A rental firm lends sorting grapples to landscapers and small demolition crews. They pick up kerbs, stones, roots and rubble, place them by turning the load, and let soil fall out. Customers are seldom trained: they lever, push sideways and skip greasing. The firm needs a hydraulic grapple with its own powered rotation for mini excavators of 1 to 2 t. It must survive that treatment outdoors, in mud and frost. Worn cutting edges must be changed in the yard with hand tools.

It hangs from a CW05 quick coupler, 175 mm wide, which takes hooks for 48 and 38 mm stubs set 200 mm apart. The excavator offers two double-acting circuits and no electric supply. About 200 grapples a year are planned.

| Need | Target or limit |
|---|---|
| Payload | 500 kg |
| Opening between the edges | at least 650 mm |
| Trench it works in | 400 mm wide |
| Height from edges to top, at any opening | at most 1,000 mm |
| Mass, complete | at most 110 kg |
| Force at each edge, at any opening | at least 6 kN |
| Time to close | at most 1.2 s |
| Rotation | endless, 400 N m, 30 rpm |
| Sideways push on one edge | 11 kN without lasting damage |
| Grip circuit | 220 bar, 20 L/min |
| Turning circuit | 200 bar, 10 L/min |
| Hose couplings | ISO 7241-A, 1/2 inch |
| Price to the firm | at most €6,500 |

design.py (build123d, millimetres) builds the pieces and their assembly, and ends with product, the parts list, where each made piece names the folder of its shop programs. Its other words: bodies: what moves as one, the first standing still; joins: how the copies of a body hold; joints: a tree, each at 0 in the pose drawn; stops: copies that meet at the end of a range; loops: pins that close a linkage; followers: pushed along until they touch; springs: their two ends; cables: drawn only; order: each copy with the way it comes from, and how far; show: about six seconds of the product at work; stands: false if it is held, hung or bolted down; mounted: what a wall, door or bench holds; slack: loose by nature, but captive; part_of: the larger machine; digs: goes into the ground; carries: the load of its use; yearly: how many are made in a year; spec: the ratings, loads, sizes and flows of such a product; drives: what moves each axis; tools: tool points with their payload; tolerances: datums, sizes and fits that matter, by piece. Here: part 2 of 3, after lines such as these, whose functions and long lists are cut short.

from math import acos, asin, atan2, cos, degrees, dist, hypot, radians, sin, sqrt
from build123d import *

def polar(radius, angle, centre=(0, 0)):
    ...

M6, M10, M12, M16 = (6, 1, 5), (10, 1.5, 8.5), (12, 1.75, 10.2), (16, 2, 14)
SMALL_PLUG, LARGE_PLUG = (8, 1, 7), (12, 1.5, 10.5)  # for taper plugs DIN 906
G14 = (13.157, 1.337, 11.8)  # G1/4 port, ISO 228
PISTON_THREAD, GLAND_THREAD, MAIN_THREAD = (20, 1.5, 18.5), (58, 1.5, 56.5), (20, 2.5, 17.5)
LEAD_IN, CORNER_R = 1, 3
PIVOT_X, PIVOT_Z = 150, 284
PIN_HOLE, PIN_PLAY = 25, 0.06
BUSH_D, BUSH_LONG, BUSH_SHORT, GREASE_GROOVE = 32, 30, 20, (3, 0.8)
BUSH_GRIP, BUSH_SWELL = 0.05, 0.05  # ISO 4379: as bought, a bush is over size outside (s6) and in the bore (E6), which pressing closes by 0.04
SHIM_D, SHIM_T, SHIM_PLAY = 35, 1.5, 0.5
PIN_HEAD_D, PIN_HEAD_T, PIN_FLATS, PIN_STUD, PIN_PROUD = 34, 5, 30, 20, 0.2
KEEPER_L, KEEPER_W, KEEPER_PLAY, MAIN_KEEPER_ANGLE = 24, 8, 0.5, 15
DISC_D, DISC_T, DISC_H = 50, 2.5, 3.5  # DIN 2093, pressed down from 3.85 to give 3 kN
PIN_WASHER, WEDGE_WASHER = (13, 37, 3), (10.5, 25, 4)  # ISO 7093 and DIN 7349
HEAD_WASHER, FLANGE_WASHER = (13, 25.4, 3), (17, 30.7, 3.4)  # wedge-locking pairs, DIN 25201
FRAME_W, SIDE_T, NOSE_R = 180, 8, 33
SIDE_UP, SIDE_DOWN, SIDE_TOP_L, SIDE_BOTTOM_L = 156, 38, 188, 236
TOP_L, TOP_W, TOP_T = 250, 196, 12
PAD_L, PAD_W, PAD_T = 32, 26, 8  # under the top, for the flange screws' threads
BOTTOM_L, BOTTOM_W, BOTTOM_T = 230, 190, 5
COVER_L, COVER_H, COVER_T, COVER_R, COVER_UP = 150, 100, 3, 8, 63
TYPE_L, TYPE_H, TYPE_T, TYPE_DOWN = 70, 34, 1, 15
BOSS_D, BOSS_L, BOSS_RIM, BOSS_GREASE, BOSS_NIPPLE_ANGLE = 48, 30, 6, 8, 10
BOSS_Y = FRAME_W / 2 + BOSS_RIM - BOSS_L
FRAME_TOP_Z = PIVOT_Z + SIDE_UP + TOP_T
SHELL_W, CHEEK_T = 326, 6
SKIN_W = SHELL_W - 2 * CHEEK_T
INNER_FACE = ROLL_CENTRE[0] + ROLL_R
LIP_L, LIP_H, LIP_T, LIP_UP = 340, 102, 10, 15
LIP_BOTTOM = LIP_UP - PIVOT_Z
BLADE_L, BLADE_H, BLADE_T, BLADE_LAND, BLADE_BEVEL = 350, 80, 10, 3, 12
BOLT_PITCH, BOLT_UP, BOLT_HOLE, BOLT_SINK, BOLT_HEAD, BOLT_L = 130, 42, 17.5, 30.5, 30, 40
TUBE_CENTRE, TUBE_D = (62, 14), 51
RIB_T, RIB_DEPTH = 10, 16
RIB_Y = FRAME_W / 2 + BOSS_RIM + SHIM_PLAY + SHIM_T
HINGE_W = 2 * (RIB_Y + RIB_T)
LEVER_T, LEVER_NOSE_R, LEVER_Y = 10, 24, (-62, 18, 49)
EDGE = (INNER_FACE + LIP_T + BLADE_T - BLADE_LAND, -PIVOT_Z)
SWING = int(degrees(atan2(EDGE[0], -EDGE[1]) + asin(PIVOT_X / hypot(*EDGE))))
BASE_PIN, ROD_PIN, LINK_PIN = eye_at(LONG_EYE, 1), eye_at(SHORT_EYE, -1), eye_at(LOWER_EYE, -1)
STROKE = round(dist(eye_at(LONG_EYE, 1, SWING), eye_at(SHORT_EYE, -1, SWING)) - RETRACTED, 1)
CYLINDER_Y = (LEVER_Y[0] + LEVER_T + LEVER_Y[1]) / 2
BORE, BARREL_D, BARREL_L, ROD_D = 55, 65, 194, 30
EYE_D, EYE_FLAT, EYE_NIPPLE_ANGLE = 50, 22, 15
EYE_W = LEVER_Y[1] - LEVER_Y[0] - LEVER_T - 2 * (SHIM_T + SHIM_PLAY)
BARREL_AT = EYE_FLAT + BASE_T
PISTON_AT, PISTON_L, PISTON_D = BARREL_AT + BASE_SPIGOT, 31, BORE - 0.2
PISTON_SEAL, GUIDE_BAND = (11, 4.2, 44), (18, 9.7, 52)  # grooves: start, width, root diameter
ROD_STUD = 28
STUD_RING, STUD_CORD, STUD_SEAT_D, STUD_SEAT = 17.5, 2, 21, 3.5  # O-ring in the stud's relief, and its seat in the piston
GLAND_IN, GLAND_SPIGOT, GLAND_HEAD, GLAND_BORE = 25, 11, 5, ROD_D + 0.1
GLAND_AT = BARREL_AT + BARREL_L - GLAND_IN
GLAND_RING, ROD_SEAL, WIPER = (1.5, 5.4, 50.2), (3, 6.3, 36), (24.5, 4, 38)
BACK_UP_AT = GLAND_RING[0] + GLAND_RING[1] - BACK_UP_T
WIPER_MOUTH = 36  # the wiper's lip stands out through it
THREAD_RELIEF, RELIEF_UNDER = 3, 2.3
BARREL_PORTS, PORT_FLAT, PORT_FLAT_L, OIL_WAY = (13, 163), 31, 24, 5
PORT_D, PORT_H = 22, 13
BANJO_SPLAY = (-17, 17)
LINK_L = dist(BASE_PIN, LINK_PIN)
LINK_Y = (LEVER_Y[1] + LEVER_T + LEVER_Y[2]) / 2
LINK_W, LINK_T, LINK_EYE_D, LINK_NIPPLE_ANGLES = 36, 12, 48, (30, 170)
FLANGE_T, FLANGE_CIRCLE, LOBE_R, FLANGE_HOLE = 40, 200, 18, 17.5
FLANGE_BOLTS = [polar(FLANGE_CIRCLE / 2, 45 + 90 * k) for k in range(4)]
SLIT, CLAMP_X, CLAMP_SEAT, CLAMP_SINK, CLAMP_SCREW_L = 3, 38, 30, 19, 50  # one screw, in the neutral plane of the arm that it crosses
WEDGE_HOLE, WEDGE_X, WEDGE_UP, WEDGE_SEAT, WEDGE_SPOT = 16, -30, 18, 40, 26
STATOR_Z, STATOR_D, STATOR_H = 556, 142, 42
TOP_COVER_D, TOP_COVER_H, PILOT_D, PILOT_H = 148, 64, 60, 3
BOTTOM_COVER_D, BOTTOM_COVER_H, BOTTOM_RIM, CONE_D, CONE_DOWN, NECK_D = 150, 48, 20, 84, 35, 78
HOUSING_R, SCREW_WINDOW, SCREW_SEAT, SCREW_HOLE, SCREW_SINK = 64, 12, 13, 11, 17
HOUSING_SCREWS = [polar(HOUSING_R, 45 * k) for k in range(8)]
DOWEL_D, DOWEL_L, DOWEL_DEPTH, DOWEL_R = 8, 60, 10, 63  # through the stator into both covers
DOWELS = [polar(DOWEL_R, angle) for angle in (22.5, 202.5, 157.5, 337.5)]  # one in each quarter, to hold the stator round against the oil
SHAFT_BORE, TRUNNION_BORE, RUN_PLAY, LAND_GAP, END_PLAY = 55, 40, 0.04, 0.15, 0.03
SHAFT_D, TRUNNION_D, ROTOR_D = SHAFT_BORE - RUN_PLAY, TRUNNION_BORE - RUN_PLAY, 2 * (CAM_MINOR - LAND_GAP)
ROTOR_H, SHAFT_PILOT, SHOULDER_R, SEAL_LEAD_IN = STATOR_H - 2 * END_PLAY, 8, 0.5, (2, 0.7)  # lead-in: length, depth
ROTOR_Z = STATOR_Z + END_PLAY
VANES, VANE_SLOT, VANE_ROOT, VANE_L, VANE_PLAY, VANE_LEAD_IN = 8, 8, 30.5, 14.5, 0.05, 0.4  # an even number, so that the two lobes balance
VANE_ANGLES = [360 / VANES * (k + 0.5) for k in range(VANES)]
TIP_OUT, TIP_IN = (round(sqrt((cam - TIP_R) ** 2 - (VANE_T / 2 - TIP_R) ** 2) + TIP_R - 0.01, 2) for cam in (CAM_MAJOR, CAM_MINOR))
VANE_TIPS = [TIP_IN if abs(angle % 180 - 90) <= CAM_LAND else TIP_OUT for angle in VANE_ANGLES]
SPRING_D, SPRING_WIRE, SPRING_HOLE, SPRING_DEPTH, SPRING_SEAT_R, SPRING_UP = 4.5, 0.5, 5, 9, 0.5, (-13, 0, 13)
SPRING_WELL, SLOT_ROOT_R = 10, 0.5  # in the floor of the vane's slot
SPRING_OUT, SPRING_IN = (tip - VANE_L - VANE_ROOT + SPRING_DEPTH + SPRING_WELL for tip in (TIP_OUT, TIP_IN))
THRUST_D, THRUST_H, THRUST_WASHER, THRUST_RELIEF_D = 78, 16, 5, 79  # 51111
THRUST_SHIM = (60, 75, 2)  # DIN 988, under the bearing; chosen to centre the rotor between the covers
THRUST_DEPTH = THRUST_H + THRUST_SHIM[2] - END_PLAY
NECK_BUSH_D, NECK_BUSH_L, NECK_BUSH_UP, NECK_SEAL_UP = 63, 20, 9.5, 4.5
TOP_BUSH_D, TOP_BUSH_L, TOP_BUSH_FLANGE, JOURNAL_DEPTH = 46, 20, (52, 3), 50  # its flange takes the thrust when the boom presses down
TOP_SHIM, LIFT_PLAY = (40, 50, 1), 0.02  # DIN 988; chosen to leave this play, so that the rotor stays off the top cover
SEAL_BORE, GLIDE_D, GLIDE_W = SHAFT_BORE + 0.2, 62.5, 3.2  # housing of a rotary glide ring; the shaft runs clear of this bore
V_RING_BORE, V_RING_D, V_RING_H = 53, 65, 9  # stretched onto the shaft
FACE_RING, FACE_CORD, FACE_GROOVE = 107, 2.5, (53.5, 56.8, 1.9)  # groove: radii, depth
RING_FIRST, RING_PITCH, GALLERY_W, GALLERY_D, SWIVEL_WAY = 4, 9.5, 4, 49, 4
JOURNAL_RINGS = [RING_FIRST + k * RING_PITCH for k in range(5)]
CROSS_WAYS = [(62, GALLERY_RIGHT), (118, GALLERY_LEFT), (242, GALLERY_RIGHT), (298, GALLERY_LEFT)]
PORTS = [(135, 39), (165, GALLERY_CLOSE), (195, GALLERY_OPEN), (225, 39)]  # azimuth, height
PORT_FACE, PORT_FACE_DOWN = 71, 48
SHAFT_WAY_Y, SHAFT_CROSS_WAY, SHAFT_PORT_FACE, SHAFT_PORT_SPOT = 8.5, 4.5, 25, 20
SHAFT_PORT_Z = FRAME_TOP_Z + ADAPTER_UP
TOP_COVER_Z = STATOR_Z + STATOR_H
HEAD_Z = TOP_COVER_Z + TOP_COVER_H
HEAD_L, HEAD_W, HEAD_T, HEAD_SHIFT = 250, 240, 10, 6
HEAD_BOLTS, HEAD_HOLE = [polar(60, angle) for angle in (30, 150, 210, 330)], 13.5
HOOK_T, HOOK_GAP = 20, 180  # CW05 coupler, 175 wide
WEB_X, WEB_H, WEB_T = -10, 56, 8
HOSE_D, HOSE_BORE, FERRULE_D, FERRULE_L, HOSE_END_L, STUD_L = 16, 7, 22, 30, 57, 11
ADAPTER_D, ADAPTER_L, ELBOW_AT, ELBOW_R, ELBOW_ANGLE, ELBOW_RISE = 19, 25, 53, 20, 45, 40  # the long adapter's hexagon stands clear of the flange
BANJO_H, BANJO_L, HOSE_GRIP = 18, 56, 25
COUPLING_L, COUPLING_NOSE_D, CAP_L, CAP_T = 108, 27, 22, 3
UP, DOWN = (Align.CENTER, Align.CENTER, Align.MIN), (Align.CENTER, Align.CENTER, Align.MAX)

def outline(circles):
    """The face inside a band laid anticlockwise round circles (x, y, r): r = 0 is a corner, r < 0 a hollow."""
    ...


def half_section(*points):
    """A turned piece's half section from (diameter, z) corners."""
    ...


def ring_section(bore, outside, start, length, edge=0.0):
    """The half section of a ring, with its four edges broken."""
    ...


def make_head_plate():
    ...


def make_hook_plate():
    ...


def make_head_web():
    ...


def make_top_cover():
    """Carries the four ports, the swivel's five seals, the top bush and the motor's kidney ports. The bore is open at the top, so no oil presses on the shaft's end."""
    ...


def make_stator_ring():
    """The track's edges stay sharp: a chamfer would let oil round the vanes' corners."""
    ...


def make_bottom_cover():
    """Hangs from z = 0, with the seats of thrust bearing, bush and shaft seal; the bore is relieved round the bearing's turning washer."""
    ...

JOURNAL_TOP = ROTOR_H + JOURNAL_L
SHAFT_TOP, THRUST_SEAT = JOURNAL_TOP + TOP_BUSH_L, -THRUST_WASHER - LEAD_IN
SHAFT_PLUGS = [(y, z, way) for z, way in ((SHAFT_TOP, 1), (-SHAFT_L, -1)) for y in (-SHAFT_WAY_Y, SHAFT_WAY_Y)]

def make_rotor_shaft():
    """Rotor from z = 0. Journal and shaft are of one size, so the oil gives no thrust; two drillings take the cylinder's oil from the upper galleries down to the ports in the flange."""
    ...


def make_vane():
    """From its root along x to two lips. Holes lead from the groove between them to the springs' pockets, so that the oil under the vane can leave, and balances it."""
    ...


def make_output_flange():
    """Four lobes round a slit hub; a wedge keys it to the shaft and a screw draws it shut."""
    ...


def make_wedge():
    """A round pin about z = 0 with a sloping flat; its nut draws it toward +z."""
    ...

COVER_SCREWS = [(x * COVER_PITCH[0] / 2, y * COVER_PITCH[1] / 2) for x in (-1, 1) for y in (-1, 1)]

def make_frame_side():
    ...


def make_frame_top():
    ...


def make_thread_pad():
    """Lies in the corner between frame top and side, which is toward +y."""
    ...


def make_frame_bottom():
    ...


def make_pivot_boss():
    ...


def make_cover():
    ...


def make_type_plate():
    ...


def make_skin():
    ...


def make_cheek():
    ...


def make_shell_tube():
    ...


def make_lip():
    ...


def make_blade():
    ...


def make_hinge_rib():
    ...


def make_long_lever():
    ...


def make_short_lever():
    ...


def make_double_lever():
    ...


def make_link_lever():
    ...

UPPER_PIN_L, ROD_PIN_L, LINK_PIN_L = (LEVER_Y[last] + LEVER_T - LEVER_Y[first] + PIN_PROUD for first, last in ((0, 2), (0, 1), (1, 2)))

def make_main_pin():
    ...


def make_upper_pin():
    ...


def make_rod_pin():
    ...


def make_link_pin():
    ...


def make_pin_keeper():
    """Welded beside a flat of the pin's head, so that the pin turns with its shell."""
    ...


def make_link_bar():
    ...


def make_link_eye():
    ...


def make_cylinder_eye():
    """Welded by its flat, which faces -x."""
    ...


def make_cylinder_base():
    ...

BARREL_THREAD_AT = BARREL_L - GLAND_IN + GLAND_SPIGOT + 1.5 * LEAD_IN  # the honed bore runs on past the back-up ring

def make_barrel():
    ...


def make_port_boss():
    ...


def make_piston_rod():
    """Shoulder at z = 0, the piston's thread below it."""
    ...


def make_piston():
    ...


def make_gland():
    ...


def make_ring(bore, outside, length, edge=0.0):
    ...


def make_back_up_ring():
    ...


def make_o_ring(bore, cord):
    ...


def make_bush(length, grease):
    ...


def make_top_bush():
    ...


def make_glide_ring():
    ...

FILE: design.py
def make_v_ring():
    """Grips the shaft; its lip wipes the face at z = 0."""
    with BuildPart() as part:
        revolve(half_section((V_RING_BORE, -V_RING_H), (V_RING_D - 4, -V_RING_H), (V_RING_D, -4), (SHAFT_BORE + 3, -4), (V_RING_D, -0.8), (V_RING_D, 0.1), (V_RING_D - 2, 0.1), (V_RING_BORE, -4)), Axis.Z)
    return part.part


def make_wiper():
    """Its foot lies in the gland's groove, from z = 0; its lip stands out of the gland."""
    foot, lip = WIPER[1] - 0.2, WIPER[1] + 1.8
    with BuildPart() as part:
        revolve(half_section((ROD_D + 0.6, 0), (WIPER[2] + 0.4, 0), (WIPER[2] + 0.4, foot), (WIPER_MOUTH - 0.4, foot), (WIPER_MOUTH - 0.4, lip - 1), (ROD_D + 1, lip),
                             (ROD_D - 0.6, lip), (ROD_D - 0.6, foot), (ROD_D + 0.6, foot - 1)), Axis.Z)
    return part.part


def make_thrust_race():
    """The 51111's housing washer with its ball cage."""
    with BuildPart() as part:
        revolve(ring_section(SHAFT_BORE + 2, THRUST_D, 0, THRUST_WASHER, 0.6), Axis.Z)
        with Locations((0, 0, THRUST_H / 2)):
            Torus((SHAFT_BORE + THRUST_D) / 4, (THRUST_H - 2 * THRUST_WASHER) / 2 + 1)  # the row of balls
        with Locations((0, 0, THRUST_H - THRUST_WASHER)):
            Cylinder(THRUST_D / 2, THRUST_WASHER, align=UP, mode=Mode.SUBTRACT)
    return part.part


def make_disc_spring():
    with BuildPart() as part:
        revolve(half_section((20.4, DISC_H - DISC_T), (DISC_D - 4, 0), (DISC_D, 0), (DISC_D, DISC_T), (26, DISC_H), (20.4, DISC_H)), Axis.Z)
    return part.part


def hexagon(flats, z):
    with BuildSketch(Plane.XY.offset(z)) as sketch:
        RegularPolygon(flats / 2, 6, major_radius=False)
    return sketch.sketch


def make_cap_screw(d, length, key):
    with BuildPart() as part:
        Cylinder(d * 0.75 + 0.5 * (d == 10), d, align=UP)
        chamfer(part.edges().sort_by(Axis.Z)[-1], d / 10)
        Cylinder(d / 2, length, align=DOWN)
        chamfer(part.edges().sort_by(Axis.Z)[0], 0.6)
        extrude(hexagon(key, d), -0.55 * d, mode=Mode.SUBTRACT)
    return part.part


def make_blade_bolt():
    with BuildPart() as part:
        revolve(half_section((0, 0), (BOLT_HEAD, 0), (16, (16 - BOLT_HEAD) / 2), (16, 1 - BOLT_L), (14, -BOLT_L), (0, -BOLT_L)), Axis.Z)
        extrude(hexagon(10, 0), -5, mode=Mode.SUBTRACT)
    return part.part


def make_plug(d, length):
    """DIN 906: the taper thread wedges tight in the tapped hole."""
    with BuildPart() as part:
        Cylinder(d / 2, length, align=DOWN)
        chamfer(part.edges().sort_by(Axis.Z)[0], 0.6)
        extrude(hexagon(d / 2, 0), -length / 2, mode=Mode.SUBTRACT)
    return part.part


def make_nut(d, flats, height, insert=0):
    with BuildPart() as part:
        extrude(hexagon(flats, 0), height)
        revolve(half_section((0, 0), (flats, 0), (1.2 * flats, 0.08 * flats), (1.2 * flats, height - 0.08 * flats), (flats, height), (0, height)), Axis.Z, mode=Mode.INTERSECT)
        if insert:
            with Locations((0, 0, height)):
                Cone(0.47 * flats, 0.4 * flats, insert, align=UP)
        Hole(d / 2)
    return part.part


def make_grease_nipple():
    with BuildPart() as part:
        revolve(half_section((0, -5.5), (6, -5.5), (6, 3), (4, 5), (6.5, 8), (4, 10.5), (0, 10.5)), Axis.Z)
        extrude(hexagon(7, 0), 3)
    return part.part


def make_hose_end():
    """Adapter, union nut and crimped ferrule."""
    start = HOSE_END_L - FERRULE_L
    with BuildPart() as part:
        revolve(half_section((0, -STUD_L), (G14[0], -STUD_L), (G14[0], start), (FERRULE_D, start), (FERRULE_D, start + 5), (FERRULE_D - 2, start + 7), (FERRULE_D - 2, HOSE_END_L - 6),
                             (FERRULE_D, HOSE_END_L - 4), (FERRULE_D, HOSE_END_L), (0, HOSE_END_L)), Axis.Z)
        extrude(hexagon(19, 0), 7)
        extrude(hexagon(19, 10), 14)
        Hole(HOSE_BORE / 2)
    return part.part


ELBOW_END = Location((ELBOW_R, 0, ELBOW_AT), (0, ELBOW_ANGLE, 0)) * Pos(-ELBOW_R, 0, 0)


def make_elbow_hose_end():
    """Long adapter, union nut, bent tube and crimped ferrule."""
    bend = Axis((ELBOW_R, 0, ELBOW_AT), (0, 1, 0))
    with BuildPart() as part:
        revolve(half_section((0, -STUD_L), (G14[0], -STUD_L), (G14[0], 0), (ADAPTER_D, 0), (ADAPTER_D, ADAPTER_L - 2), (G14[0], ADAPTER_L - 2), (G14[0], ELBOW_AT), (0, ELBOW_AT)), Axis.Z)
        extrude(hexagon(19, ADAPTER_L), 7)
        extrude(hexagon(19, ADAPTER_L + 10), 14)
        Hole(HOSE_BORE / 2)
        with BuildSketch(Plane.XY.offset(ELBOW_AT)):
            Circle(6)
            Circle(HOSE_BORE / 2, mode=Mode.SUBTRACT)
        revolve(axis=bend, revolution_arc=ELBOW_ANGLE)
        with Locations(ELBOW_END):
            add(make_ring(HOSE_BORE, FERRULE_D, FERRULE_L, LEAD_IN))
    return part.part


def make_banjo():
    """Eye and hollow bolt along z, ferrule along x."""
    with BuildPart() as part:
        Cylinder(G14[0] / 2, STUD_L, align=DOWN)
        Cylinder(PORT_D / 2, BANJO_H, align=UP)
        extrude(hexagon(19, BANJO_H), 6)
        with Locations(Plane((0, 0, BANJO_H / 2), z_dir=(1, 0, 0))):
            Cylinder(6, BANJO_L, align=UP)
            with Locations((0, 0, BANJO_L)):
                Cylinder(FERRULE_D / 2, FERRULE_L, align=DOWN)
            Cylinder(HOSE_BORE / 2 - 0.5, BANJO_L, align=UP, mode=Mode.SUBTRACT)
        with Locations((0, 0, -STUD_L)):
            Cylinder(HOSE_BORE / 2, STUD_L + BANJO_H - 3, align=UP, mode=Mode.SUBTRACT)
    return part.part


def make_coupling(socket):
    """ISO 7241-A, 1/2 inch, on its ferrule; the socket has a sliding sleeve."""
    nose = COUPLING_L - CAP_L + CAP_T
    with BuildPart() as part:
        revolve(half_section((0, 0), (FERRULE_D, 0), (FERRULE_D, 4), (FERRULE_D - 2, 6), (FERRULE_D - 2, FERRULE_L - 7), (FERRULE_D, FERRULE_L - 5), (FERRULE_D, FERRULE_L), (15, FERRULE_L), (15, 48),
                             (COUPLING_NOSE_D, 48), (COUPLING_NOSE_D, COUPLING_L), (0, COUPLING_L)), Axis.Z)
        extrude(hexagon(22, FERRULE_L + 3), 12)
        extrude(hexagon(28, 48), 13)
        Cylinder(HOSE_D / 2, HOSE_GRIP, align=UP, mode=Mode.SUBTRACT)
        if socket:
            revolve(half_section((0, 63), (36, 63), (38, 65), (38, 71), (35, 73), (35, nose - 11), (38, nose - 9), (38, nose - 1), (0, nose - 1)), Axis.Z)
    return part.part


def make_dust_cap():
    """A soft cup with a pull tab, and the strap that keeps it on the hose."""
    with BuildPart() as part:
        Cylinder(COUPLING_NOSE_D / 2 + CAP_T, CAP_L, align=UP)
        extrude(Pos(0, 0, CAP_L - CAP_T) * outline([(0, 0, COUPLING_NOSE_D / 2 + CAP_T + 1), (32, 0, 6)]), CAP_T, dir=(0, 0, 1))
        with BuildSketch(Plane.XZ):
            with Locations((-14.5, -16)):
                Circle(29.5)
                Circle(27, mode=Mode.SUBTRACT)
                Rectangle(30, 60, align=(Align.MIN, Align.CENTER), mode=Mode.SUBTRACT)
        extrude(amount=3, both=True)
        Cylinder(0.97 * COUPLING_NOSE_D / 2, CAP_L - CAP_T, align=UP, mode=Mode.SUBTRACT)
    return part.part


# Places

RIGHT = Location((PIVOT_X, 0, PIVOT_Z), (90, 0, 0))
LEFT = Rot(0, 0, 180) * RIGHT
SHELLS = (RIGHT, LEFT)
FRAME_SIDES = [Rot(0, 0, turn) * Location((0, -FRAME_W / 2, PIVOT_Z), (90, 0, 0)) for turn in (0, 180)]
BOTH_ENDS = (Rot(0, 0, 0), Rot(180, 0, 0))
BLADE_BOLTS = [shell * Location((INNER_FACE, BOLT_UP - PIVOT_Z, k * BOLT_PITCH), (0, 90, 0)) for shell in SHELLS for k in (-1, 0, 1)]
COVER_SEATS = [side * Pos(x, COVER_UP + y, COVER_T) for side in FRAME_SIDES for x, y in COVER_SCREWS]


def across(at, y, way=1, angle=0):
    """On a pin's axis at (x, z): z points along way * y, and x at that angle above the product's +x."""
    x, z = polar(1, angle)
    return Plane((at[0], y, at[1]), x_dir=(x, 0, z), z_dir=(0, way, 0)).location


def outward(angle, radius, z):
    return Rot(0, 0, angle) * Location((radius, 0, z), (0, 90, 0))


def pointing(start, toward, side):
    axis = (Vector(toward) - Vector(start)).normalized()
    return Plane(start, x_dir=Vector(side) - axis * axis.dot(Vector(side)), z_dir=axis).location


def point(place, x=0, y=0, z=0):
    return [round(value, 3) for value in (place * Pos(x, y, z)).position]


def way_of(place, x=0, y=0, z=1):
    return [round(value, 5) for value in (place * Pos(x, y, z)).position - place.position]


CYLINDER = pointing((BASE_PIN[0], CYLINDER_Y, BASE_PIN[1]), (ROD_PIN[0], CYLINDER_Y, ROD_PIN[1]), (0, 0, 1))
CYLINDER_SLOPE = degrees(atan2(BASE_PIN[1] - ROD_PIN[1], BASE_PIN[0] - ROD_PIN[0]))
LINK_SLOPE = degrees(atan2(BASE_PIN[1] - LINK_PIN[1], BASE_PIN[0] - LINK_PIN[0]))
CYLINDER_EYES = [across(BASE_PIN, CYLINDER_Y, -1, CYLINDER_SLOPE), across(ROD_PIN, CYLINDER_Y, 1, 180 + CYLINDER_SLOPE)]
LINK_EYES = [across(at, LINK_Y, 1, angle) for at, angle in zip((BASE_PIN, LINK_PIN), LINK_NIPPLE_ANGLES)]
BOSSES = [across((side * PIVOT_X, PIVOT_Z), way * BOSS_Y, way, 90 - side * (90 - BOSS_NIPPLE_ANGLE - 45)) for side in (1, -1) for way in (-1, 1)]
PORT_BOSSES = [CYLINDER * outward(0, PORT_FLAT, BARREL_AT + z) for z in BARREL_PORTS]
BANJOS = [boss * Location((0, 0, PORT_H), (0, 0, 180 + splay)) for boss, splay in zip(PORT_BOSSES, BANJO_SPLAY)]
PINS = [across(at, y, way, degrees(atan2(PIVOT_Z - at[1], side * PIVOT_X - at[0])))
        for at, side, y, way in ((BASE_PIN, 1, LEVER_Y[0], 1), (ROD_PIN, -1, LEVER_Y[0], 1), (LINK_PIN, -1, LEVER_Y[2] + LEVER_T, -1))]
MAIN_PINS = [across((side * PIVOT_X, PIVOT_Z), HINGE_W / 2, -1, 90 - side * (90 - MAIN_KEEPER_ANGLE)) for side in (1, -1)]
PIN_ENDS = [place * Pos(0, 0, length) for place, length in zip(PINS, (UPPER_PIN_L, ROD_PIN_L, LINK_PIN_L))]
VANE_PLACES = [Rot(0, 0, angle) * Pos(tip - VANE_L, 0, ROTOR_Z + ROTOR_H / 2) for angle, tip in zip(VANE_ANGLES, VANE_TIPS)]
SPRINGS = {tip: [(k + 1, outward(angle, VANE_ROOT - SPRING_WELL, ROTOR_Z + ROTOR_H / 2 + z)) for k, angle in enumerate(VANE_ANGLES) if VANE_TIPS[k] == tip for z in SPRING_UP] for tip in (TIP_OUT, TIP_IN)}
SHAFT_PLUG_PLACES = [Location((0, y, ROTOR_Z + z), (90 - 90 * way, 0, 0)) for y, z, way in SHAFT_PLUGS]
WEDGE = across((WEDGE_X, FRAME_TOP_Z + WEDGE_UP), 0, -1)
HOSE_ENDS = [outward(angle, PORT_FACE, TOP_COVER_Z + z) for angle, z in PORTS]
ELBOWS = [across((0, SHAFT_PORT_Z), way * SHAFT_PORT_FACE, way, 180 - ELBOW_RISE) for way in (1, -1)]
HOSE_MOUTHS = [*[place * Pos(0, 0, HOSE_END_L) for place in HOSE_ENDS], *[place * ELBOW_END * Pos(0, 0, FERRULE_L) for place in ELBOWS]]
NECK_Z = STATOR_Z - BOTTOM_COVER_H
RED_PLUG, RED_SOCKET = pointing((-32, 176, 492), (-128, 228, 487), (0, -1, 1)), pointing((-5, 142, 527), (-109, 172, 533), (0, 1, -1))
BLUE_PLUG, BLUE_SOCKET = pointing((-52, -168, 484), (-155, -188, 464), (0, 1, -1)), pointing((-56, -168, 452), (-159, -176, 418), (0, 1, 1))
CAP_ON = Pos(0, 0, COUPLING_L - CAP_L + CAP_T)

if __name__ == "__main__":
    hook_plate, frame_side, pivot_boss, cover = make_hook_plate(), make_frame_side(), make_pivot_boss(), make_cover()
    skin, cheek, shell_tube, lip, blade = make_skin(), make_cheek(), make_shell_tube(), make_lip(), make_blade()
    hinge_rib, long_lever, main_pin, pin_keeper, thread_pad = make_hinge_rib(), make_long_lever(), make_main_pin(), make_pin_keeper(), make_thread_pad()
    vane, link_eye, cylinder_eye, port_boss = make_vane(), make_link_eye(), make_cylinder_eye(), make_port_boss()
    bush, link_bush, shim = make_bush(BUSH_LONG, BOSS_GREASE), make_bush(BUSH_SHORT, BUSH_SHORT / 2), make_ring(PIN_HOLE, SHIM_D, SHIM_T)
    washer_10, washer_12, washer_16, pin_washer = make_ring(10.5, 20, 2), make_ring(*HEAD_WASHER), make_ring(*FLANGE_WASHER), make_ring(*PIN_WASHER)
    head_screw, housing_screw, flange_screw = make_cap_screw(12, 35, 10), make_cap_screw(10, 70, 8), make_cap_screw(16, 65, 14)
    clamp_screw, cover_screw, blade_bolt = make_cap_screw(12, CLAMP_SCREW_L, 10), make_cap_screw(10, 16, 8), make_blade_bolt()
    blade_nut, pin_nut, main_nut = make_nut(16, 24, 13, 3.4), make_nut(12, 18, 10.8, 3.6), make_nut(20, 30, 18, 6)
    spring_out, spring_in = (make_ring(SPRING_D - 2 * SPRING_WIRE, SPRING_D, length, SPRING_WIRE / 4) for length in (SPRING_OUT, SPRING_IN))
    face_ring, glide_ring, dowel, way_plug = make_o_ring(FACE_RING, FACE_CORD), make_glide_ring(), make_ring(0, DOWEL_D, DOWEL_L), make_plug(SMALL_PLUG[0], 8)
    disc_spring, nipple, hose_end, elbow_hose_end, banjo = make_disc_spring(), make_grease_nipple(), make_hose_end(), make_elbow_hose_end(), make_banjo()
    coupling_plug, coupling_socket, dust_cap, shaft_plug = make_coupling(False), make_coupling(True), make_dust_cap(), make_plug(LARGE_PLUG[0], 10)

    assembly = Compound(children=[
        Pos(0, 0, HEAD_Z) * make_head_plate(),  # Head plate-1
        *[Location((0, y, HEAD_Z + HEAD_T), (90, 0, 0)) * hook_plate for y in (-HOOK_GAP / 2, HOOK_GAP / 2 + HOOK_T)],  # Hook plate
        Location((WEB_X - WEB_T / 2, 0, HEAD_Z + HEAD_T), (90, 90, 0)) * make_head_web(),  # Head web-1
        *[Pos(*at, HEAD_Z + HEAD_T) * washer_12 for at in HEAD_BOLTS],  # Head washer
        *[Pos(*at, HEAD_Z + HEAD_T + HEAD_WASHER[2]) * head_screw for at in HEAD_BOLTS],  # Head screw

        Pos(0, 0, TOP_COVER_Z) * make_top_cover(),  # Rotator top cover-1
        Pos(0, 0, STATOR_Z) * make_stator_ring(),  # Stator ring-1
        Pos(0, 0, STATOR_Z) * make_bottom_cover(),  # Rotator bottom cover-1
        *[Location((*at, STATOR_Z - SCREW_SEAT), (180, 0, 0)) * housing_screw for at in HOUSING_SCREWS],  # Housing screw
        *[Pos(*at, STATOR_Z + (STATOR_H - DOWEL_L) / 2) * dowel for at in DOWELS],  # Dowel
        *[Pos(0, 0, z) * face_ring for z in (STATOR_Z - FACE_GROOVE[2] / 2, TOP_COVER_Z + FACE_GROOVE[2] / 2)],  # Stator ring seal
        *[Pos(0, 0, TOP_COVER_Z + z + 0.2 - GLIDE_W / 2) * glide_ring for z in JOURNAL_RINGS],  # Journal seal
        Pos(0, 0, TOP_COVER_Z + JOURNAL_DEPTH - TOP_BUSH_FLANGE[1]) * make_top_bush(),  # Top bush-1
        Pos(0, 0, ROTOR_Z + JOURNAL_TOP) * make_ring(*TOP_SHIM),  # Top shim-1
        *[outward(angle, TOP_COVER_D / 2 - 0.3, TOP_COVER_Z + z) * way_plug for angle, z in CROSS_WAYS],  # Gallery plug
        Pos(0, 0, ROTOR_Z - THRUST_H) * make_thrust_race(),  # Thrust bearing race-1
        Pos(0, 0, ROTOR_Z - THRUST_WASHER) * make_ring(SHAFT_BORE, THRUST_D, THRUST_WASHER, 0.6),  # Thrust bearing washer-1
        Pos(0, 0, STATOR_Z - THRUST_DEPTH) * make_ring(*THRUST_SHIM),  # Bearing shim-1
        Pos(0, 0, NECK_Z + NECK_BUSH_UP) * make_ring(SHAFT_BORE + BUSH_SWELL, NECK_BUSH_D + BUSH_GRIP, NECK_BUSH_L, LEAD_IN / 2),  # Neck bush-1
        Pos(0, 0, NECK_Z + NECK_SEAL_UP + 0.2 - GLIDE_W / 2) * glide_ring,  # Shaft seal-1
        Pos(0, 0, NECK_Z) * make_v_ring(),  # Dirt seal-1
        Pos(0, 0, ROTOR_Z) * make_rotor_shaft(),  # Rotor shaft-1
        *[place * shaft_plug for place in SHAFT_PLUG_PLACES],  # Shaft plug
        *[place * vane for place in VANE_PLACES],  # Vane
        *[place * spring_out for _, place in SPRINGS[TIP_OUT]],  # Vane spring
        *[place * spring_in for _, place in SPRINGS[TIP_IN]],  # Vane spring at land
        Pos(0, 0, FRAME_TOP_Z) * make_output_flange(),  # Output flange-1
        WEDGE * make_wedge(),  # Wedge-1
        WEDGE * Pos(0, 0, WEDGE_SEAT) * make_ring(*WEDGE_WASHER),  # Wedge washer-1
        WEDGE * Pos(0, 0, WEDGE_SEAT + WEDGE_WASHER[2]) * make_nut(10, 16, 8.4, 3),  # Wedge nut-1
        across((CLAMP_X, FRAME_TOP_Z + FLANGE_T / 2), -CLAMP_SEAT, -1) * clamp_screw,  # Clamp screw-1
        *[Pos(*at, FRAME_TOP_Z + FLANGE_T) * washer_16 for at in FLANGE_BOLTS],  # Flange washer
        *[Pos(*at, FRAME_TOP_Z + FLANGE_T + FLANGE_WASHER[2]) * flange_screw for at in FLANGE_BOLTS],  # Flange screw

        *[side * Pos(0, 0, -SIDE_T) * frame_side for side in FRAME_SIDES],  # Frame side
        Pos(0, 0, FRAME_TOP_Z - TOP_T) * make_frame_top(),  # Frame top-1
        *[Location((x, y, FRAME_TOP_Z - TOP_T - PAD_T), (0, 0, 180 * (y < 0))) * thread_pad for x, y in FLANGE_BOLTS],  # Thread pad
        Pos(0, 0, PIVOT_Z - SIDE_DOWN - BOTTOM_T) * make_frame_bottom(),  # Frame bottom-1
        *[place * pivot_boss for place in BOSSES],  # Pivot boss
        *[side * Pos(0, COVER_UP) * cover for side in FRAME_SIDES],  # Cover
        *[seat * washer_10 for seat in COVER_SEATS],  # Cover washer
        *[seat * Pos(0, 0, 2) * cover_screw for seat in COVER_SEATS],  # Cover screw with thread lock
        FRAME_SIDES[0] * Pos(0, -TYPE_DOWN) * make_type_plate(),  # Type plate-1

        *[shell * skin for shell in SHELLS],  # Skin
        *[shell * Pos(0, 0, z) * cheek for shell in SHELLS for z in (SKIN_W / 2, -SHELL_W / 2)],  # Cheek
        *[shell * Pos(*TUBE_CENTRE) * shell_tube for shell in SHELLS],  # Shell tube
        *[shell * Location((INNER_FACE, LIP_BOTTOM, 0), (0, 90, 0)) * lip for shell in SHELLS],  # Lip
        *[shell * Pos(0, 0, z) * hinge_rib for shell in SHELLS for z in (RIB_Y, -RIB_Y - RIB_T)],  # Hinge rib
        *[RIGHT * Pos(0, 0, -y - LEVER_T) * long_lever for y in LEVER_Y],  # Long lever
        LEFT * Pos(0, 0, LEVER_Y[0]) * make_short_lever(),  # Short lever-1
        LEFT * Pos(0, 0, LEVER_Y[1]) * make_double_lever(),  # Double lever-1
        LEFT * Pos(0, 0, LEVER_Y[2]) * make_link_lever(),  # Link lever-1
        *[shell * Location((INNER_FACE + LIP_T, -PIVOT_Z, 0), (0, 90, 0)) * blade for shell in SHELLS],  # Blade
        *[place * Location((0, 0, (BOLT_SINK - BOLT_HEAD) / 2), (180, 0, 0)) * blade_bolt for place in BLADE_BOLTS],  # Blade bolt
        *[place * Pos(0, 0, LIP_T + BLADE_T) * blade_nut for place in BLADE_BOLTS],  # Blade nut

        *[place * main_pin for place in MAIN_PINS],  # Main pin
        *[place * Pos(0, 0, HINGE_W) * disc_spring for place in MAIN_PINS],  # Disc spring
        *[place * Pos(0, 0, HINGE_W + DISC_H) * main_nut for place in MAIN_PINS],  # Main nut
        *[shell * end * Pos(0, 0, RIB_Y - SHIM_T) * shim for shell in SHELLS for end in BOTH_ENDS],  # Shim
        *[eye * end * Pos(0, 0, EYE_W / 2 + SHIM_PLAY) * shim for eye in CYLINDER_EYES for end in BOTH_ENDS],  # Shim
        PINS[0] * make_upper_pin(),  # Upper pin-1
        PINS[1] * make_rod_pin(),  # Rod pin-1
        PINS[2] * make_link_pin(),  # Link pin-1
        *[place * Pos(PIN_FLATS / 2 + KEEPER_PLAY, 0, -PIN_HEAD_T) * pin_keeper for place in PINS + MAIN_PINS],  # Pin keeper
        *[place * pin_washer for place in PIN_ENDS],  # Pin washer
        *[place * Pos(0, 0, PIN_WASHER[2]) * pin_nut for place in PIN_ENDS],  # Pin nut
        *[place * bush for place in BOSSES],  # Pivot bush
        *[eye * end * Pos(0, 0, EYE_W / 2 - BUSH_LONG) * bush for eye in CYLINDER_EYES for end in BOTH_ENDS],  # Bush
        *[place * outward(0, BOSS_D / 2, BOSS_GREASE) * nipple for place in BOSSES],  # Grease nipple
        *[place * outward(EYE_NIPPLE_ANGLE, EYE_D / 2, 0) * nipple for place in CYLINDER_EYES],  # Grease nipple
        *[place * outward(0, LINK_EYE_D / 2, 0) * nipple for place in LINK_EYES],  # Grease nipple

        across(BASE_PIN, LINK_Y - LINK_T / 2, 1, LINK_SLOPE) * Pos(-LINK_L / 2, 0) * make_link_bar(),  # Link bar-1
        *[place * link_eye for place in LINK_EYES],  # Link eye
        *[place * Pos(0, 0, -BUSH_SHORT / 2) * link_bush for place in LINK_EYES],  # Link bush

        *[place * cylinder_eye for place in CYLINDER_EYES],  # Cylinder eye
        CYLINDER * Pos(0, 0, EYE_FLAT) * make_cylinder_base(),  # Cylinder base-1
        CYLINDER * Pos(0, 0, BARREL_AT) * make_barrel(),  # Cylinder barrel-1
        *[place * port_boss for place in PORT_BOSSES],  # Port boss
        CYLINDER * Pos(0, 0, GLAND_AT) * make_gland(),  # Gland-1
        CYLINDER * Pos(0, 0, GLAND_AT + (GLAND_RING[0] + BACK_UP_AT) / 2) * make_o_ring(49.6, 3),  # Gland seal-1
        CYLINDER * Pos(0, 0, GLAND_AT + BACK_UP_AT) * make_back_up_ring(),  # Back-up ring-1
        CYLINDER * Pos(0, 0, GLAND_AT + ROD_SEAL[0] + 0.3) * make_ring(ROD_D - 0.6, ROD_SEAL[2] + 0.4, ROD_SEAL[1] - 0.6, 0.5),  # Rod seal-1
        CYLINDER * Pos(0, 0, GLAND_AT + WIPER[0] + 0.1) * make_wiper(),  # Wiper-1
        CYLINDER * Pos(0, 0, PISTON_AT + PISTON_L) * make_piston_rod(),  # Piston rod-1
        CYLINDER * Pos(0, 0, PISTON_AT + PISTON_L - THREAD_RELIEF / 2) * make_o_ring(STUD_RING, STUD_CORD),  # Stud seal-1
        CYLINDER * Pos(0, 0, PISTON_AT) * make_piston(),  # Piston-1

        CYLINDER * Pos(0, 0, PISTON_AT + PISTON_SEAL[0] + 0.1) * make_ring(PISTON_SEAL[2] - 0.6, BORE + 0.6, PISTON_SEAL[1] - 0.2, 0.5),  # Piston seal-1
        CYLINDER * Pos(0, 0, PISTON_AT + GUIDE_BAND[0] + 0.1) * make_ring(GUIDE_BAND[2], BORE - PIN_PLAY, GUIDE_BAND[1] - 0.2),  # Guide band-1

        *[place * banjo for place in BANJOS],  # Banjo hose end
        *[place * hose_end for place in HOSE_ENDS],  # Hose end
        *[place * elbow_hose_end for place in ELBOWS],  # Elbow hose end
        *[place * coupling_plug for place in (RED_PLUG, BLUE_PLUG)],  # Coupling plug
        *[place * coupling_socket for place in (RED_SOCKET, BLUE_SOCKET)],  # Coupling socket
        *[place * CAP_ON * dust_cap for place in (RED_PLUG, RED_SOCKET)],  # Red dust cap
        *[place * CAP_ON * dust_cap for place in (BLUE_PLUG, BLUE_SOCKET)],  # Blue dust cap
    ])


def copies(name, *numbers):
    return [f"{name}-{number}" for number in numbers]


def run(name, count, first=1):
    return copies(name, *range(first, first + count))


def made(folder, material="structural steel S355", finish="black paint", **more):
    return {"folder": folder, "material": material, "finish": finish, **more}


def bought(name, material, finish, **more):
    return {"bought": name, "material": material, "finish": finish, **more}


def seal(name):
    return bought(name, "rubber NBR", "black rubber")


def thread(size, male, start, end):
    return [{"male": male, "d": size[0], "pitch": size[1], "from": [0, 0, start], "to": [0, 0, end]}]


def put(names, way=None, travel=60, **more):
    return {"put": [names] if isinstance(names, str) else names, **({"from": list(way), "travel": travel} if way else {}), **more}


def welds(first, *others):
    return [[first, other, "weld"] for other in others]


def hose(start, bends, end):
    """start and end: body, point and direction; bends: body and point of each place that the hose passes."""
    spots = [Vector(at) for _, at, *_ in (start, *bends, end)]
    ways = [list(((b - a).normalized() + (c - b).normalized()).normalized()) for a, b, c in zip(spots, spots[1:], spots[2:])]
    return {"d": HOSE_D, "finish": "black rubber", "through": [start, *[[*bend, way] for bend, way in zip(bends, ways)], end]}


def port(body, number):
    return [body, point(HOSE_MOUTHS[number]), way_of(HOSE_MOUTHS[number])]


def supply_hose(number, name, *bends):
    coupling = COUPLINGS[name][0]
    run_in = hose(port("head", number), [("head", at) for at in bends], [name, point(coupling), way_of(coupling)])
    return {**run_in, "through": [*run_in["through"], [name, point(coupling, z=HOSE_GRIP), way_of(coupling)]]}


def cylinder_hose(number, banjo_place, *bends):
    return hose(port("frame", number), [("frame", at) for at in bends], ["barrel", point(banjo_place, BANJO_L, 0, BANJO_H / 2), way_of(banjo_place, -1, 0, 0)])


Y, Z, NEG_X, NEG_Y, NEG_Z = (0, 1, 0), (0, 0, 1), (-1, 0, 0), (0, -1, 0), (0, 0, -1)
TO_ROD, TO_BASE = way_of(CYLINDER), way_of(CYLINDER, z=-1)
SHELL_LEVERS = {1: run("Long lever", 3), 2: ["Short lever-1", "Double lever-1", "Link lever-1"]}
KEEPERS = {1: [("Pin keeper-1", "Long lever-1", NEG_Y), ("Pin keeper-4", "Hinge rib-2", Y)],
           2: [("Pin keeper-2", "Short lever-1", NEG_Y), ("Pin keeper-3", "Link lever-1", Y), ("Pin keeper-5", "Hinge rib-3", Y)]}
VANE_SPRINGS = [(f"{name}-{k + 1}", number, place, length) for name, tip, length in (("Vane spring", TIP_OUT, SPRING_OUT), ("Vane spring at land", TIP_IN, SPRING_IN))
                for k, (number, place) in enumerate(SPRINGS[tip])]


def pair(name, n):
    return run(name, 2, 2 * n - 1)


def shell_body(n):
    return [*[f"{name}-{n}" for name in ("Skin", "Shell tube", "Lip", "Blade", "Main pin", "Disc spring", "Main nut")], *SHELL_LEVERS[n], *[keeper for keeper, *_ in KEEPERS[n]], *pair("Shim", n + 2),
            *[copy for name in ("Cheek", "Hinge rib", "Shim") for copy in pair(name, n)],
            *[copy for name in ("Blade bolt", "Blade nut") for copy in run(name, 3, 3 * n - 2)]]


def shell_welds(n):
    plates = [*pair("Hinge rib", n), *SHELL_LEVERS[n], *pair("Cheek", n)]
    return [*welds(f"Shell tube-{n}", *plates), *welds(f"Skin-{n}", f"Shell tube-{n}", f"Lip-{n}", *plates), *welds(f"Lip-{n}", *pair("Cheek", n)),
            *[[keeper, plate, "weld"] for keeper, plate, _ in KEEPERS[n]]]


def shell_steps(n):
    shell = SHELLS[n - 1]
    out, inside, near, far = way_of(shell, 1, 0, 0), way_of(shell, -1, 0, 0), way_of(shell), way_of(shell, z=-1)
    ends = lambda name: [put(copy, way) for copy, way in zip(pair(name, n), (near, far))]
    return [put(f"Shell tube-{n}"), put(SHELL_LEVERS[n][1], Y, 200), put(SHELL_LEVERS[n][0], NEG_Y, 200), put(SHELL_LEVERS[n][2], Y, 200),
            *[put(copy, way, 100) for copy, way in zip(pair("Hinge rib", n), (near, far))], *[put(keeper, way, 20) for keeper, _, way in KEEPERS[n]], put(f"Skin-{n}", near, SHELL_W), *ends("Cheek"), put(f"Lip-{n}", out),
            put(f"Blade-{n}", out), put(run("Blade bolt", 3, 3 * n - 2), inside), put(run("Blade nut", 3, 3 * n - 2), out)]


def main_pin_steps(n):
    return [put(pair("Shim", n), NEG_Z, 80), put(f"Main pin-{n}", Y, 330), put(f"Disc spring-{n}", NEG_Y), put(f"Main nut-{n}", NEG_Y)]


def fitted(name, places, first=1, travel=40):
    """One step for each copy, which comes in along its own axis."""
    return [put(f"{name}-{first + k}", way_of(place), travel) for k, place in enumerate(places)]


def rotator_tolerances(way, bores, faces, dowel_size="H7"):
    """The motor's face and two opposite dowels locate the housing's parts. bores: diameter, level, size and position of each seat; faces: a point on each, and how closely it lies."""
    dowels = [[*at, way * DOWEL_DEPTH / 2] for at in DOWELS]
    return {"general": "ISO 2768-mK", "datums": [[*polar(HOUSING_R, 67.5), 0], *dowels[:2]],
            "features": [*[{"at": at, "size": dowel_size, "position": 0.02} for at in dowels],
                         *[{"at": [0, 0, z], "d": d, "size": size, "position": position, "ra": 0.8} for d, z, size, position in bores],
                         *[{"at": at, "place": place, "ra": 0.4} for at, place in faces]]}


def shaft_tolerances():
    """The rotor's underside and the lower journal locate it; rotor, vanes and stator are ground to height within 0.005."""
    rounds = [(SHAFT_D, -30, "js6"), (SHAFT_BORE, THRUST_SEAT / 2, "js6"), (SHAFT_D, ROTOR_H + RING_FIRST, "js6"), (TRUNNION_D, SHAFT_TOP - 10, "js6")]
    slots = [(Rot(0, 0, angle), way) for angle in VANE_ANGLES for way in (1, -1)]
    return {"general": "ISO 2768-fH", "datums": [[VANE_ROOT + 5, 0, 0], [SHAFT_D / 2, 0, -30]],
            "features": [*[{"at": [d / 2, 0, z], "size": size, "position": 0.01, "ra": 0.2} for d, z, size in rounds],
                         {"at": [ROTOR_D / 2, 0, ROTOR_H / 2], "size": "h7", "position": 0.02}, {"at": [VANE_ROOT + 5, 0, ROTOR_H], "place": 0.005, "ra": 0.4},
                         *[{"at": point(slot, VANE_ROOT + 7, way * VANE_SLOT / 2, ROTOR_H / 2), "place": 0.015, "ra": 0.8} for slot, way in slots]]}


def eye_steps(n):
    eye = CYLINDER_EYES[n - 1]
    return [*fitted("Bush", [eye * end for end in BOTH_ENDS], 2 * n - 1), *fitted("Grease nipple", [eye * outward(EYE_NIPPLE_ANGLE, 0, 0)], 4 + n)]


FRAME = ["Frame top-1", *run("Thread pad", 4), "Frame bottom-1", *run("Frame side", 2), *run("Pivot boss", 4), *run("Pivot bush", 4), *run("Grease nipple", 4)]
RIGHT_SHELL = [*shell_body(1), "Upper pin-1", "Pin washer-1", "Pin nut-1"]
BARREL = ["Cylinder barrel-1", "Cylinder base-1", "Cylinder eye-1", "Gland-1", "Gland seal-1", "Back-up ring-1", "Rod seal-1", "Wiper-1", "Grease nipple-5", *run("Bush", 2), *run("Port boss", 2)]
LINK = ["Link bar-1", *run("Link eye", 2), *run("Link bush", 2), *run("Grease nipple", 2, 7)]
COUPLINGS = {"red plug": (RED_PLUG, "Coupling plug-1", "Red dust cap-1"), "red socket": (RED_SOCKET, "Coupling socket-1", "Red dust cap-2"),
             "blue plug": (BLUE_PLUG, "Coupling plug-2", "Blue dust cap-1"), "blue socket": (BLUE_SOCKET, "Coupling socket-2", "Blue dust cap-2")}
GLIDE_RING = "double-acting rotary seal 55 x 62.5 x 3.2, PTFE glide ring on an NBR O-ring, 300 bar"

product = {
    "name": "Hydraulic sorting grapple with rotator for mini excavators",
    "yearly": 200,
    "pieces": {
        "Head plate": made("head_plate"),
        "Hook plate": made("hook_plate"),
        "Head web": made("head_web"),
        "Rotator top cover": made("top_cover", "ductile iron"),
        "Stator ring": made("stator_ring", "alloy steel 42CrMo4"),
        "Rotator bottom cover": made("bottom_cover", "ductile iron"),
        "Rotor shaft": made("rotor_shaft", "alloy steel 42CrMo4"),
        "Vane": made("vane", "tool steel O1", "steel"),
        "Output flange": made("output_flange", "alloy steel 42CrMo4"),
        "Wedge": made("wedge", "alloy steel 42CrMo4", "zinc steel"),
        "Frame side": made("frame_side"),
        "Frame top": made("frame_top"),
        "Thread pad": made("thread_pad"),
        "Frame bottom": made("frame_bottom"),
        "Pivot boss": made("pivot_boss"),
        "Cover": made("cover", "mild steel S235"),
        "Type plate": made("type_plate", "aluminium 5052-H32", "aluminium"),
        "Skin": made("skin", "wear steel 450 HB"),
        "Cheek": made("cheek", "wear steel 450 HB"),
        "Shell tube": made("shell_tube"),
        "Lip": made("lip"),
        "Hinge rib": made("hinge_rib"),
        "Long lever": made("long_lever"),
        "Short lever": made("short_lever"),
        "Double lever": made("double_lever"),
        "Link lever": made("link_lever"),
        "Blade": made("blade", "wear steel 450 HB"),
        "Main pin": made("main_pin", "alloy steel 42CrMo4", "zinc steel"),
        "Upper pin": made("upper_pin", "alloy steel 42CrMo4", "zinc steel"),
        "Rod pin": made("rod_pin", "alloy steel 42CrMo4", "zinc steel"),
        "Link pin": made("link_pin", "alloy steel 42CrMo4", "zinc steel"),
        "Pin keeper": made("pin_keeper"),
        "Link bar": made("link_bar"),
        "Link eye": made("link_eye"),
        "Cylinder eye": made("cylinder_eye"),
        "Cylinder base": made("cylinder_base"),
        "Cylinder barrel": made("cylinder_barrel", threads=thread(GLAND_THREAD, False, BARREL_L, BARREL_THREAD_AT)),
        "Port boss": made("port_boss"),
        "Gland": made("gland", "ductile iron", threads=thread(GLAND_THREAD, True, GLAND_SPIGOT, GLAND_IN - THREAD_RELIEF)),  # set in thread lock
        "Piston rod": made("piston_rod", finish="chrome", threads=thread(PISTON_THREAD, True, -THREAD_RELIEF, -ROD_STUD)),
        "Piston": made("piston", "ductile iron", "steel", threads=thread(PISTON_THREAD, False, 0, PISTON_L - STUD_SEAT)),  # set in thread lock
        "Head screw": {"bought": "ISO4762 M12x35", "finish": "zinc steel"},  # class 10.9
        "Head washer": bought("wedge-locking washer pair M12, 13 x 25.4 x 3", "steel C45", "zinc steel"),
        "Housing screw": {"bought": "ISO4762 M10x70", "finish": "blackened steel"},  # class 12.9, set in thread lock
        "Dowel": bought("hardened dowel pin ISO 8734 8 x 60", "bearing steel 100Cr6", "steel"),
        "Gallery plug": bought("taper pipe plug DIN 906 M8x1, coated with sealant", "free-cutting steel 11SMnPb30", "blackened steel", threads=thread(SMALL_PLUG, True, 0, -8)),
        "Shaft plug": bought("taper pipe plug DIN 906 M12x1.5, coated with sealant", "free-cutting steel 11SMnPb30", "zinc steel", threads=thread(LARGE_PLUG, True, 0, -10)),
        "Clamp screw": {"bought": "ISO4762 M12x50", "finish": "blackened steel"},  # class 12.9, set in thread lock
        "Wedge washer": bought("heavy washer DIN 7349 10.5 x 25 x 4", "mild steel S235", "zinc steel"),
        "Wedge nut": {"bought": "ISO7040 M10"},
        "Flange screw": {"bought": "ISO4762 M16x65", "finish": "zinc steel"},  # class 10.9
        "Flange washer": bought("wedge-locking washer pair M16, 17 x 30.7 x 3.4", "steel C45", "zinc steel"),
        "Cover screw with thread lock": {"bought": "ISO4762 M10x16", "finish": "zinc steel"},
        "Cover washer": {"bought": "ISO7089 M10", "finish": "zinc steel"},
        "Blade bolt": bought("countersunk socket screw DIN 7991 M16x40, class 10.9", "bolt steel 23MnB4", "blackened steel", threads=thread(M16, True, -8, -BOLT_L)),
        "Blade nut": bought("all-metal lock nut ISO 7042 M16, class 10", "bolt steel 23MnB4", "blackened steel", threads=thread(M16, False, 0, 16.4)),
        "Main nut": {"bought": "ISO7040 M20", "finish": "blackened steel"},  # all nylon-insert nuts here have the full height of ISO 7040
        "Pin washer": bought("large washer ISO 7093 13 x 37 x 3", "mild steel S235", "zinc steel"),
        "Pin nut": {"bought": "ISO7040 M12"},
        "Disc spring": bought("disc spring DIN 2093 50 x 20.4 x 2.5", "spring steel", "blackened steel"),
        "Shim": bought("shim ring DIN 988 25 x 35 x 1.5", "steel DC01", "steel"),
        "Bush": bought("bronze plain bush ISO 4379 25 x 32 x 30 with grease hole and groove", "phosphor bronze", "bronze"),
        "Pivot bush": bought("hardened steel bush 25 x 32 x 30, 60 HRC, ground, with grease hole and groove", "case-hardening steel 16MnCr5", "blackened steel"),
        "Link bush": bought("hardened steel bush 25 x 32 x 20, 60 HRC, ground, with grease hole and groove", "case-hardening steel 16MnCr5", "blackened steel"),
        "Neck bush": bought("bronze plain bush ISO 4379 55 x 63 x 20", "phosphor bronze", "bronze"),
        "Top bush": bought("self-lubricating flanged bronze bush 40 x 46 x 20, flange 52 x 3, with graphite plugs", "phosphor bronze", "bronze"),
        "Top shim": bought("shim ring DIN 988 40 x 50 x 1", "spring steel", "steel"),
        "Thrust bearing race": bought("thrust ball bearing 51111, 55 x 78 x 16", "bearing steel 100Cr6", "steel", grams=140),
        "Thrust bearing washer": bought("thrust ball bearing 51111, 55 x 78 x 16", "bearing steel 100Cr6", "steel", grams=90),
        "Bearing shim": bought("shim ring DIN 988 60 x 75 x 2", "spring steel", "steel"),
        "Vane spring": bought("compression spring 0.5 x 4.5, free length 32, 22 coils", "spring steel", "steel"),
        "Vane spring at land": bought("compression spring 0.5 x 4.5, free length 32, 22 coils", "spring steel", "steel"),
        "Stator ring seal": {"bought": "ORING 107x2.5", "material": "rubber NBR"},
        "Journal seal": seal(GLIDE_RING),  # PTFE and rubber are drawn as one piece
        "Gland seal": {"bought": "ORING 49.6x3", "material": "rubber NBR"},
        "Back-up ring": bought("scarf-cut back-up ring 50.2 x 55 x 1.4", "PTFE", "white plastic", flexible=True),
        "Stud seal": {"bought": "ORING 17.5x2", "material": "rubber NBR"},
        "Shaft seal": seal(GLIDE_RING),  # it bears the motor's full pressure, so the case needs no drain
        "Dirt seal": seal("V-ring V-55A"),
        "Rod seal": seal("rod seal 30 x 36 x 5.7"),
        "Wiper": seal("wiper ring 30 x 38 x 4, 6 over its lip"),
        "Piston seal": seal("piston seal 55 x 44 x 4.2"),
        "Guide band": bought("guide band 9.5 x 1.5 for a 55 bore", "PTFE", "brown plastic", flexible=True),
        "Grease nipple": bought("grease nipple DIN 71412 A M6", "free-cutting steel 11SMnPb30", "zinc steel", threads=thread(M6, True, 0, -5.5)),
        "Hose end": bought("hydraulic hose end DN8 with G1/4 adapter, 350 bar", "free-cutting steel 11SMnPb30", "zinc steel", threads=thread(G14, True, 0, -STUD_L)),
        "Elbow hose end": bought("45 degree hydraulic hose end DN8 with union nut on a long G1/4 adapter, 350 bar", "free-cutting steel 11SMnPb30", "zinc steel", threads=thread(G14, True, 0, -STUD_L)),
        "Banjo hose end": bought("banjo hose end DN8 with G1/4 hollow bolt, 350 bar", "free-cutting steel 11SMnPb30", "zinc steel", threads=thread(G14, True, 0, -STUD_L)),
        "Coupling plug": bought("hydraulic quick coupling plug ISO 7241-A 1/2 inch on a hose end", "free-cutting steel 11SMnPb30", "zinc steel", grams=170),
        "Coupling socket": bought("hydraulic quick coupling socket ISO 7241-A 1/2 inch on a hose end", "free-cutting steel 11SMnPb30", "zinc steel", grams=300),
        "Red dust cap": bought("red dust cap for a 1/2 inch coupling", "TPE", "#e03c36 plastic"),
        "Blue dust cap": bought("blue dust cap for a 1/2 inch coupling", "TPE", "#3c8fd9 plastic"),
    },
    "bodies": {
        "head": ["Head plate-1"],
        "frame": [*FRAME, *run("Cover", 2), *run("Cover washer", 8), *run("Cover screw with thread lock", 8), "Type plate-1", "Rotor shaft-1", *run("Shaft plug", 4), "Thrust bearing washer-1", "Top shim-1", "Dirt seal-1",
                  "Output flange-1", "Wedge-1", "Wedge washer-1", "Wedge nut-1", "Clamp screw-1", *run("Flange washer", 4), *run("Flange screw", 4), *run("Elbow hose end", 2), *[name for name, *_ in VANE_SPRINGS]],
        "right shell": RIGHT_SHELL,
        "left shell": [*shell_body(2), "Rod pin-1", "Link pin-1", *run("Pin washer", 2, 2), *run("Pin nut", 2, 2)],
        "barrel": [*BARREL, *run("Banjo hose end", 2)],
        "rod": ["Piston rod-1", "Stud seal-1", "Piston-1", "Piston seal-1", "Guide band-1", "Cylinder eye-2", "Grease nipple-6", *run("Bush", 2, 3)],
        "link": LINK,
        **{f"vane {n}": [f"Vane-{n}"] for n in range(1, VANES + 1)},
        **{name: ends for name, (_, *ends) in COUPLINGS.items()},
    },
    # All welds are MAG: fillets, but for the bevelled seams of the link and of the cylinder's base and rod. Their beads aren't drawn
    "joins": [
        *welds("Head plate-1", *run("Hook plate", 2), "Head web-1"), *welds("Head web-1", *run("Hook plate", 2)),
        *welds("Frame side-1", "Frame top-1", "Frame bottom-1", *copies("Pivot boss", 1, 3)), *welds("Frame side-2", "Frame top-1", "Frame bottom-1", *copies("Pivot boss", 2, 4)),
        *welds("Frame top-1", *run("Thread pad", 4)), *shell_welds(1), *shell_welds(2), *welds("Link bar-1", *run("Link eye", 2)),
        *welds("Cylinder barrel-1", "Cylinder base-1", *run("Port boss", 2)), *welds("Cylinder base-1", "Cylinder eye-1"), *welds("Piston rod-1", "Cylinder eye-2"),
        *[[f"Pivot bush-{n}", f"Pivot boss-{n}", "press"] for n in range(1, 5)], *[[copy, f"Cylinder eye-{n}", "press"] for n in (1, 2) for copy in pair("Bush", n)],
        *[[f"Link bush-{n}", f"Link eye-{n}", "press"] for n in (1, 2)],
        ["Neck bush-1", "Rotator bottom cover-1", "press"], ["Top bush-1", "Rotator top cover-1", "press"], *[[copy, "Stator ring-1", "press"] for copy in run("Dowel", len(DOWELS))],
        ["Output flange-1", "Rotor shaft-1", "clamp"], ["Dirt seal-1", "Rotor shaft-1", "press"],
        ["Type plate-1", "Frame side-1", "glue"],
        *[[cap, coupling, "press"] for _, coupling, cap in COUPLINGS.values()],  # pushed on by hand, and pulled off for use
    ],
    "joints": [
        {"name": "rotation", "type": "hinge", "on": "head", "moves": "frame", "at": [0, 0, STATOR_Z], "axis": Z},
        {"name": "right shell", "type": "hinge", "on": "frame", "moves": "right shell", "at": point(RIGHT), "axis": Y, "range": [0, SWING]},
        {"name": "left shell", "type": "hinge", "on": "frame", "moves": "left shell", "at": point(LEFT), "axis": NEG_Y, "range": [0, SWING]},
        {"name": "base eye", "type": "hinge", "on": "right shell", "moves": "barrel", "at": point(CYLINDER), "axis": Y},
        {"name": "grip", "type": "slide", "on": "barrel", "moves": "rod", "at": point(CYLINDER, z=GLAND_AT), "axis": TO_ROD, "range": [0, STROKE]},
        {"name": "link eye", "type": "hinge", "on": "right shell", "moves": "link", "at": point(LINK_EYES[0]), "axis": Y},
        *[{"name": f"vane {k + 1}", "type": "slide", "on": "frame", "moves": f"vane {k + 1}", "at": point(place), "axis": way_of(place, 1, 0, 0), "range": [TIP_IN - tip, TIP_OUT - tip]}
          for k, (place, tip) in enumerate(zip(VANE_PLACES, VANE_TIPS))],
        *[{"name": name, "type": "hinge", "on": "head", "moves": name, "at": point(place), "axis": way_of(place), "range": [-10, 10], "slack": True} for name, (place, *_) in COUPLINGS.items()],
    ],
    "loops": [
        {"between": ["rod", "left shell"], "at": point(CYLINDER_EYES[1]), "axis": Y},
        {"between": ["link", "left shell"], "at": point(LINK_EYES[1]), "axis": Y},
    ],
    "stops": [
        {"joint": "grip", "at": 0, "between": ["Piston-1", "Cylinder base-1"]},
        {"joint": "grip", "at": STROKE, "between": ["Blade-1", "Blade-2"]},  # the range ends at a whole degree, 2 mm before the blades touch
    ],
    "followers": [{"joint": f"vane {n}", "between": [f"Vane-{n}", "Stator ring-1"], "toward": 1} for n in range(1, VANES + 1)],
    "springs": [{"copy": name, "from": ["frame", point(place)], "to": [f"vane {number}", point(place, z=length)]} for name, number, place, length in VANE_SPRINGS],
    # Rotator: 167 cm3 a turn gives 530 N m at 200 bar, of which seals and vanes take 80. At 30 rpm it swallows 5 L/min of the 10, and about 2 more leak past the rotor's faces at full torque.
    # Cylinder: the 55 bore closes with 52 kN at 220 bar and 140 mm/s on 20 L/min, and opens with 37 kN. The blades press with 11 kN when open and 7 kN when closed.
    "drives": [
        {"joint": "rotation", "by": ["Stator ring-1", "Rotor shaft-1"], "rated": 400, "peak": 450, "speed": 180},
        {"joint": "grip", "by": ["Cylinder barrel-1", "Piston rod-1"], "rated": 50000, "peak": 52000, "speed": 140},
    ],
    "tools": [{"on": "Blade-1", "at": point(RIGHT, *EDGE), "payload_kg": 500}],
    # There is nothing electric. The excavator supplies two double-acting circuits, and its safety lever cuts both.
    # Turn, 200 bar, 10 L/min: red couplings, outer ports, galleries, kidney ports.
    # Grip, 220 bar, 20 L/min: blue couplings, inner ports, shaft drillings, the two short hoses, barrel ports.
    "cables": [
        supply_hose(0, "red plug", (-170, 110, 636), (-248, 41, 626), (-249, -91, 627), (-131, -218, 610), (24, -237, 558), (162, -176, 508), (200, -68, 488), (143, 30, 494), (64, 114, 497)),
        supply_hose(1, "blue socket", (-203, 62, 610), (-236, 138, 515), (-175, 202, 392), (-35, 222, 335), (92, 184, 338), (168, 78, 384), (196, -12, 428), (158, -108, 464), (55, -160, 472)),
        supply_hose(2, "blue plug", (-215, -32, 616), (-282, 85, 520), (-212, 188, 435), (-78, 206, 390), (60, 182, 384), (152, 85, 404), (178, -8, 452), (128, -102, 488), (45, -148, 496)),
        supply_hose(3, "red socket", (-164, -165, 613), (-200, -280, 572), (-101, -385, 535), (72, -337, 499), (152, -190, 484), (166, -70, 500), (138, 25, 518), (75, 100, 526)),
        cylinder_hose(4, BANJOS[0], (-76, 141, 504), (-145, 127, 505), (-194, 105, 489), (-215, 74, 453), (-193, 41, 418), (-140, 25, 402)),
        cylinder_hose(5, BANJOS[1], (-76, -143, 510), (-150, -134, 517), (-205, -114, 500), (-228, -86, 458), (-203, -58, 414)),
    ],
    "order": [
        {"group": "frame", "steps": [
            put("Frame top-1"), put(run("Thread pad", 4), NEG_Z), put(run("Frame side", 2), NEG_Z), put("Frame bottom-1", NEG_Z), *fitted("Pivot boss", BOSSES), *fitted("Pivot bush", BOSSES),
            *fitted("Grease nipple", [boss * outward(0, 0, 0) for boss in BOSSES], travel=12)]},
        {"group": "barrel", "steps": [put("Cylinder barrel-1"), *fitted("Port boss", PORT_BOSSES), put("Cylinder base-1", TO_BASE), put("Cylinder eye-1", TO_BASE), *eye_steps(1)]},
        {"group": "gland", "steps": [put("Gland-1"), put("Rod seal-1", TO_BASE), put("Wiper-1", TO_ROD), put("Back-up ring-1", TO_BASE), put("Gland seal-1", TO_BASE)]},
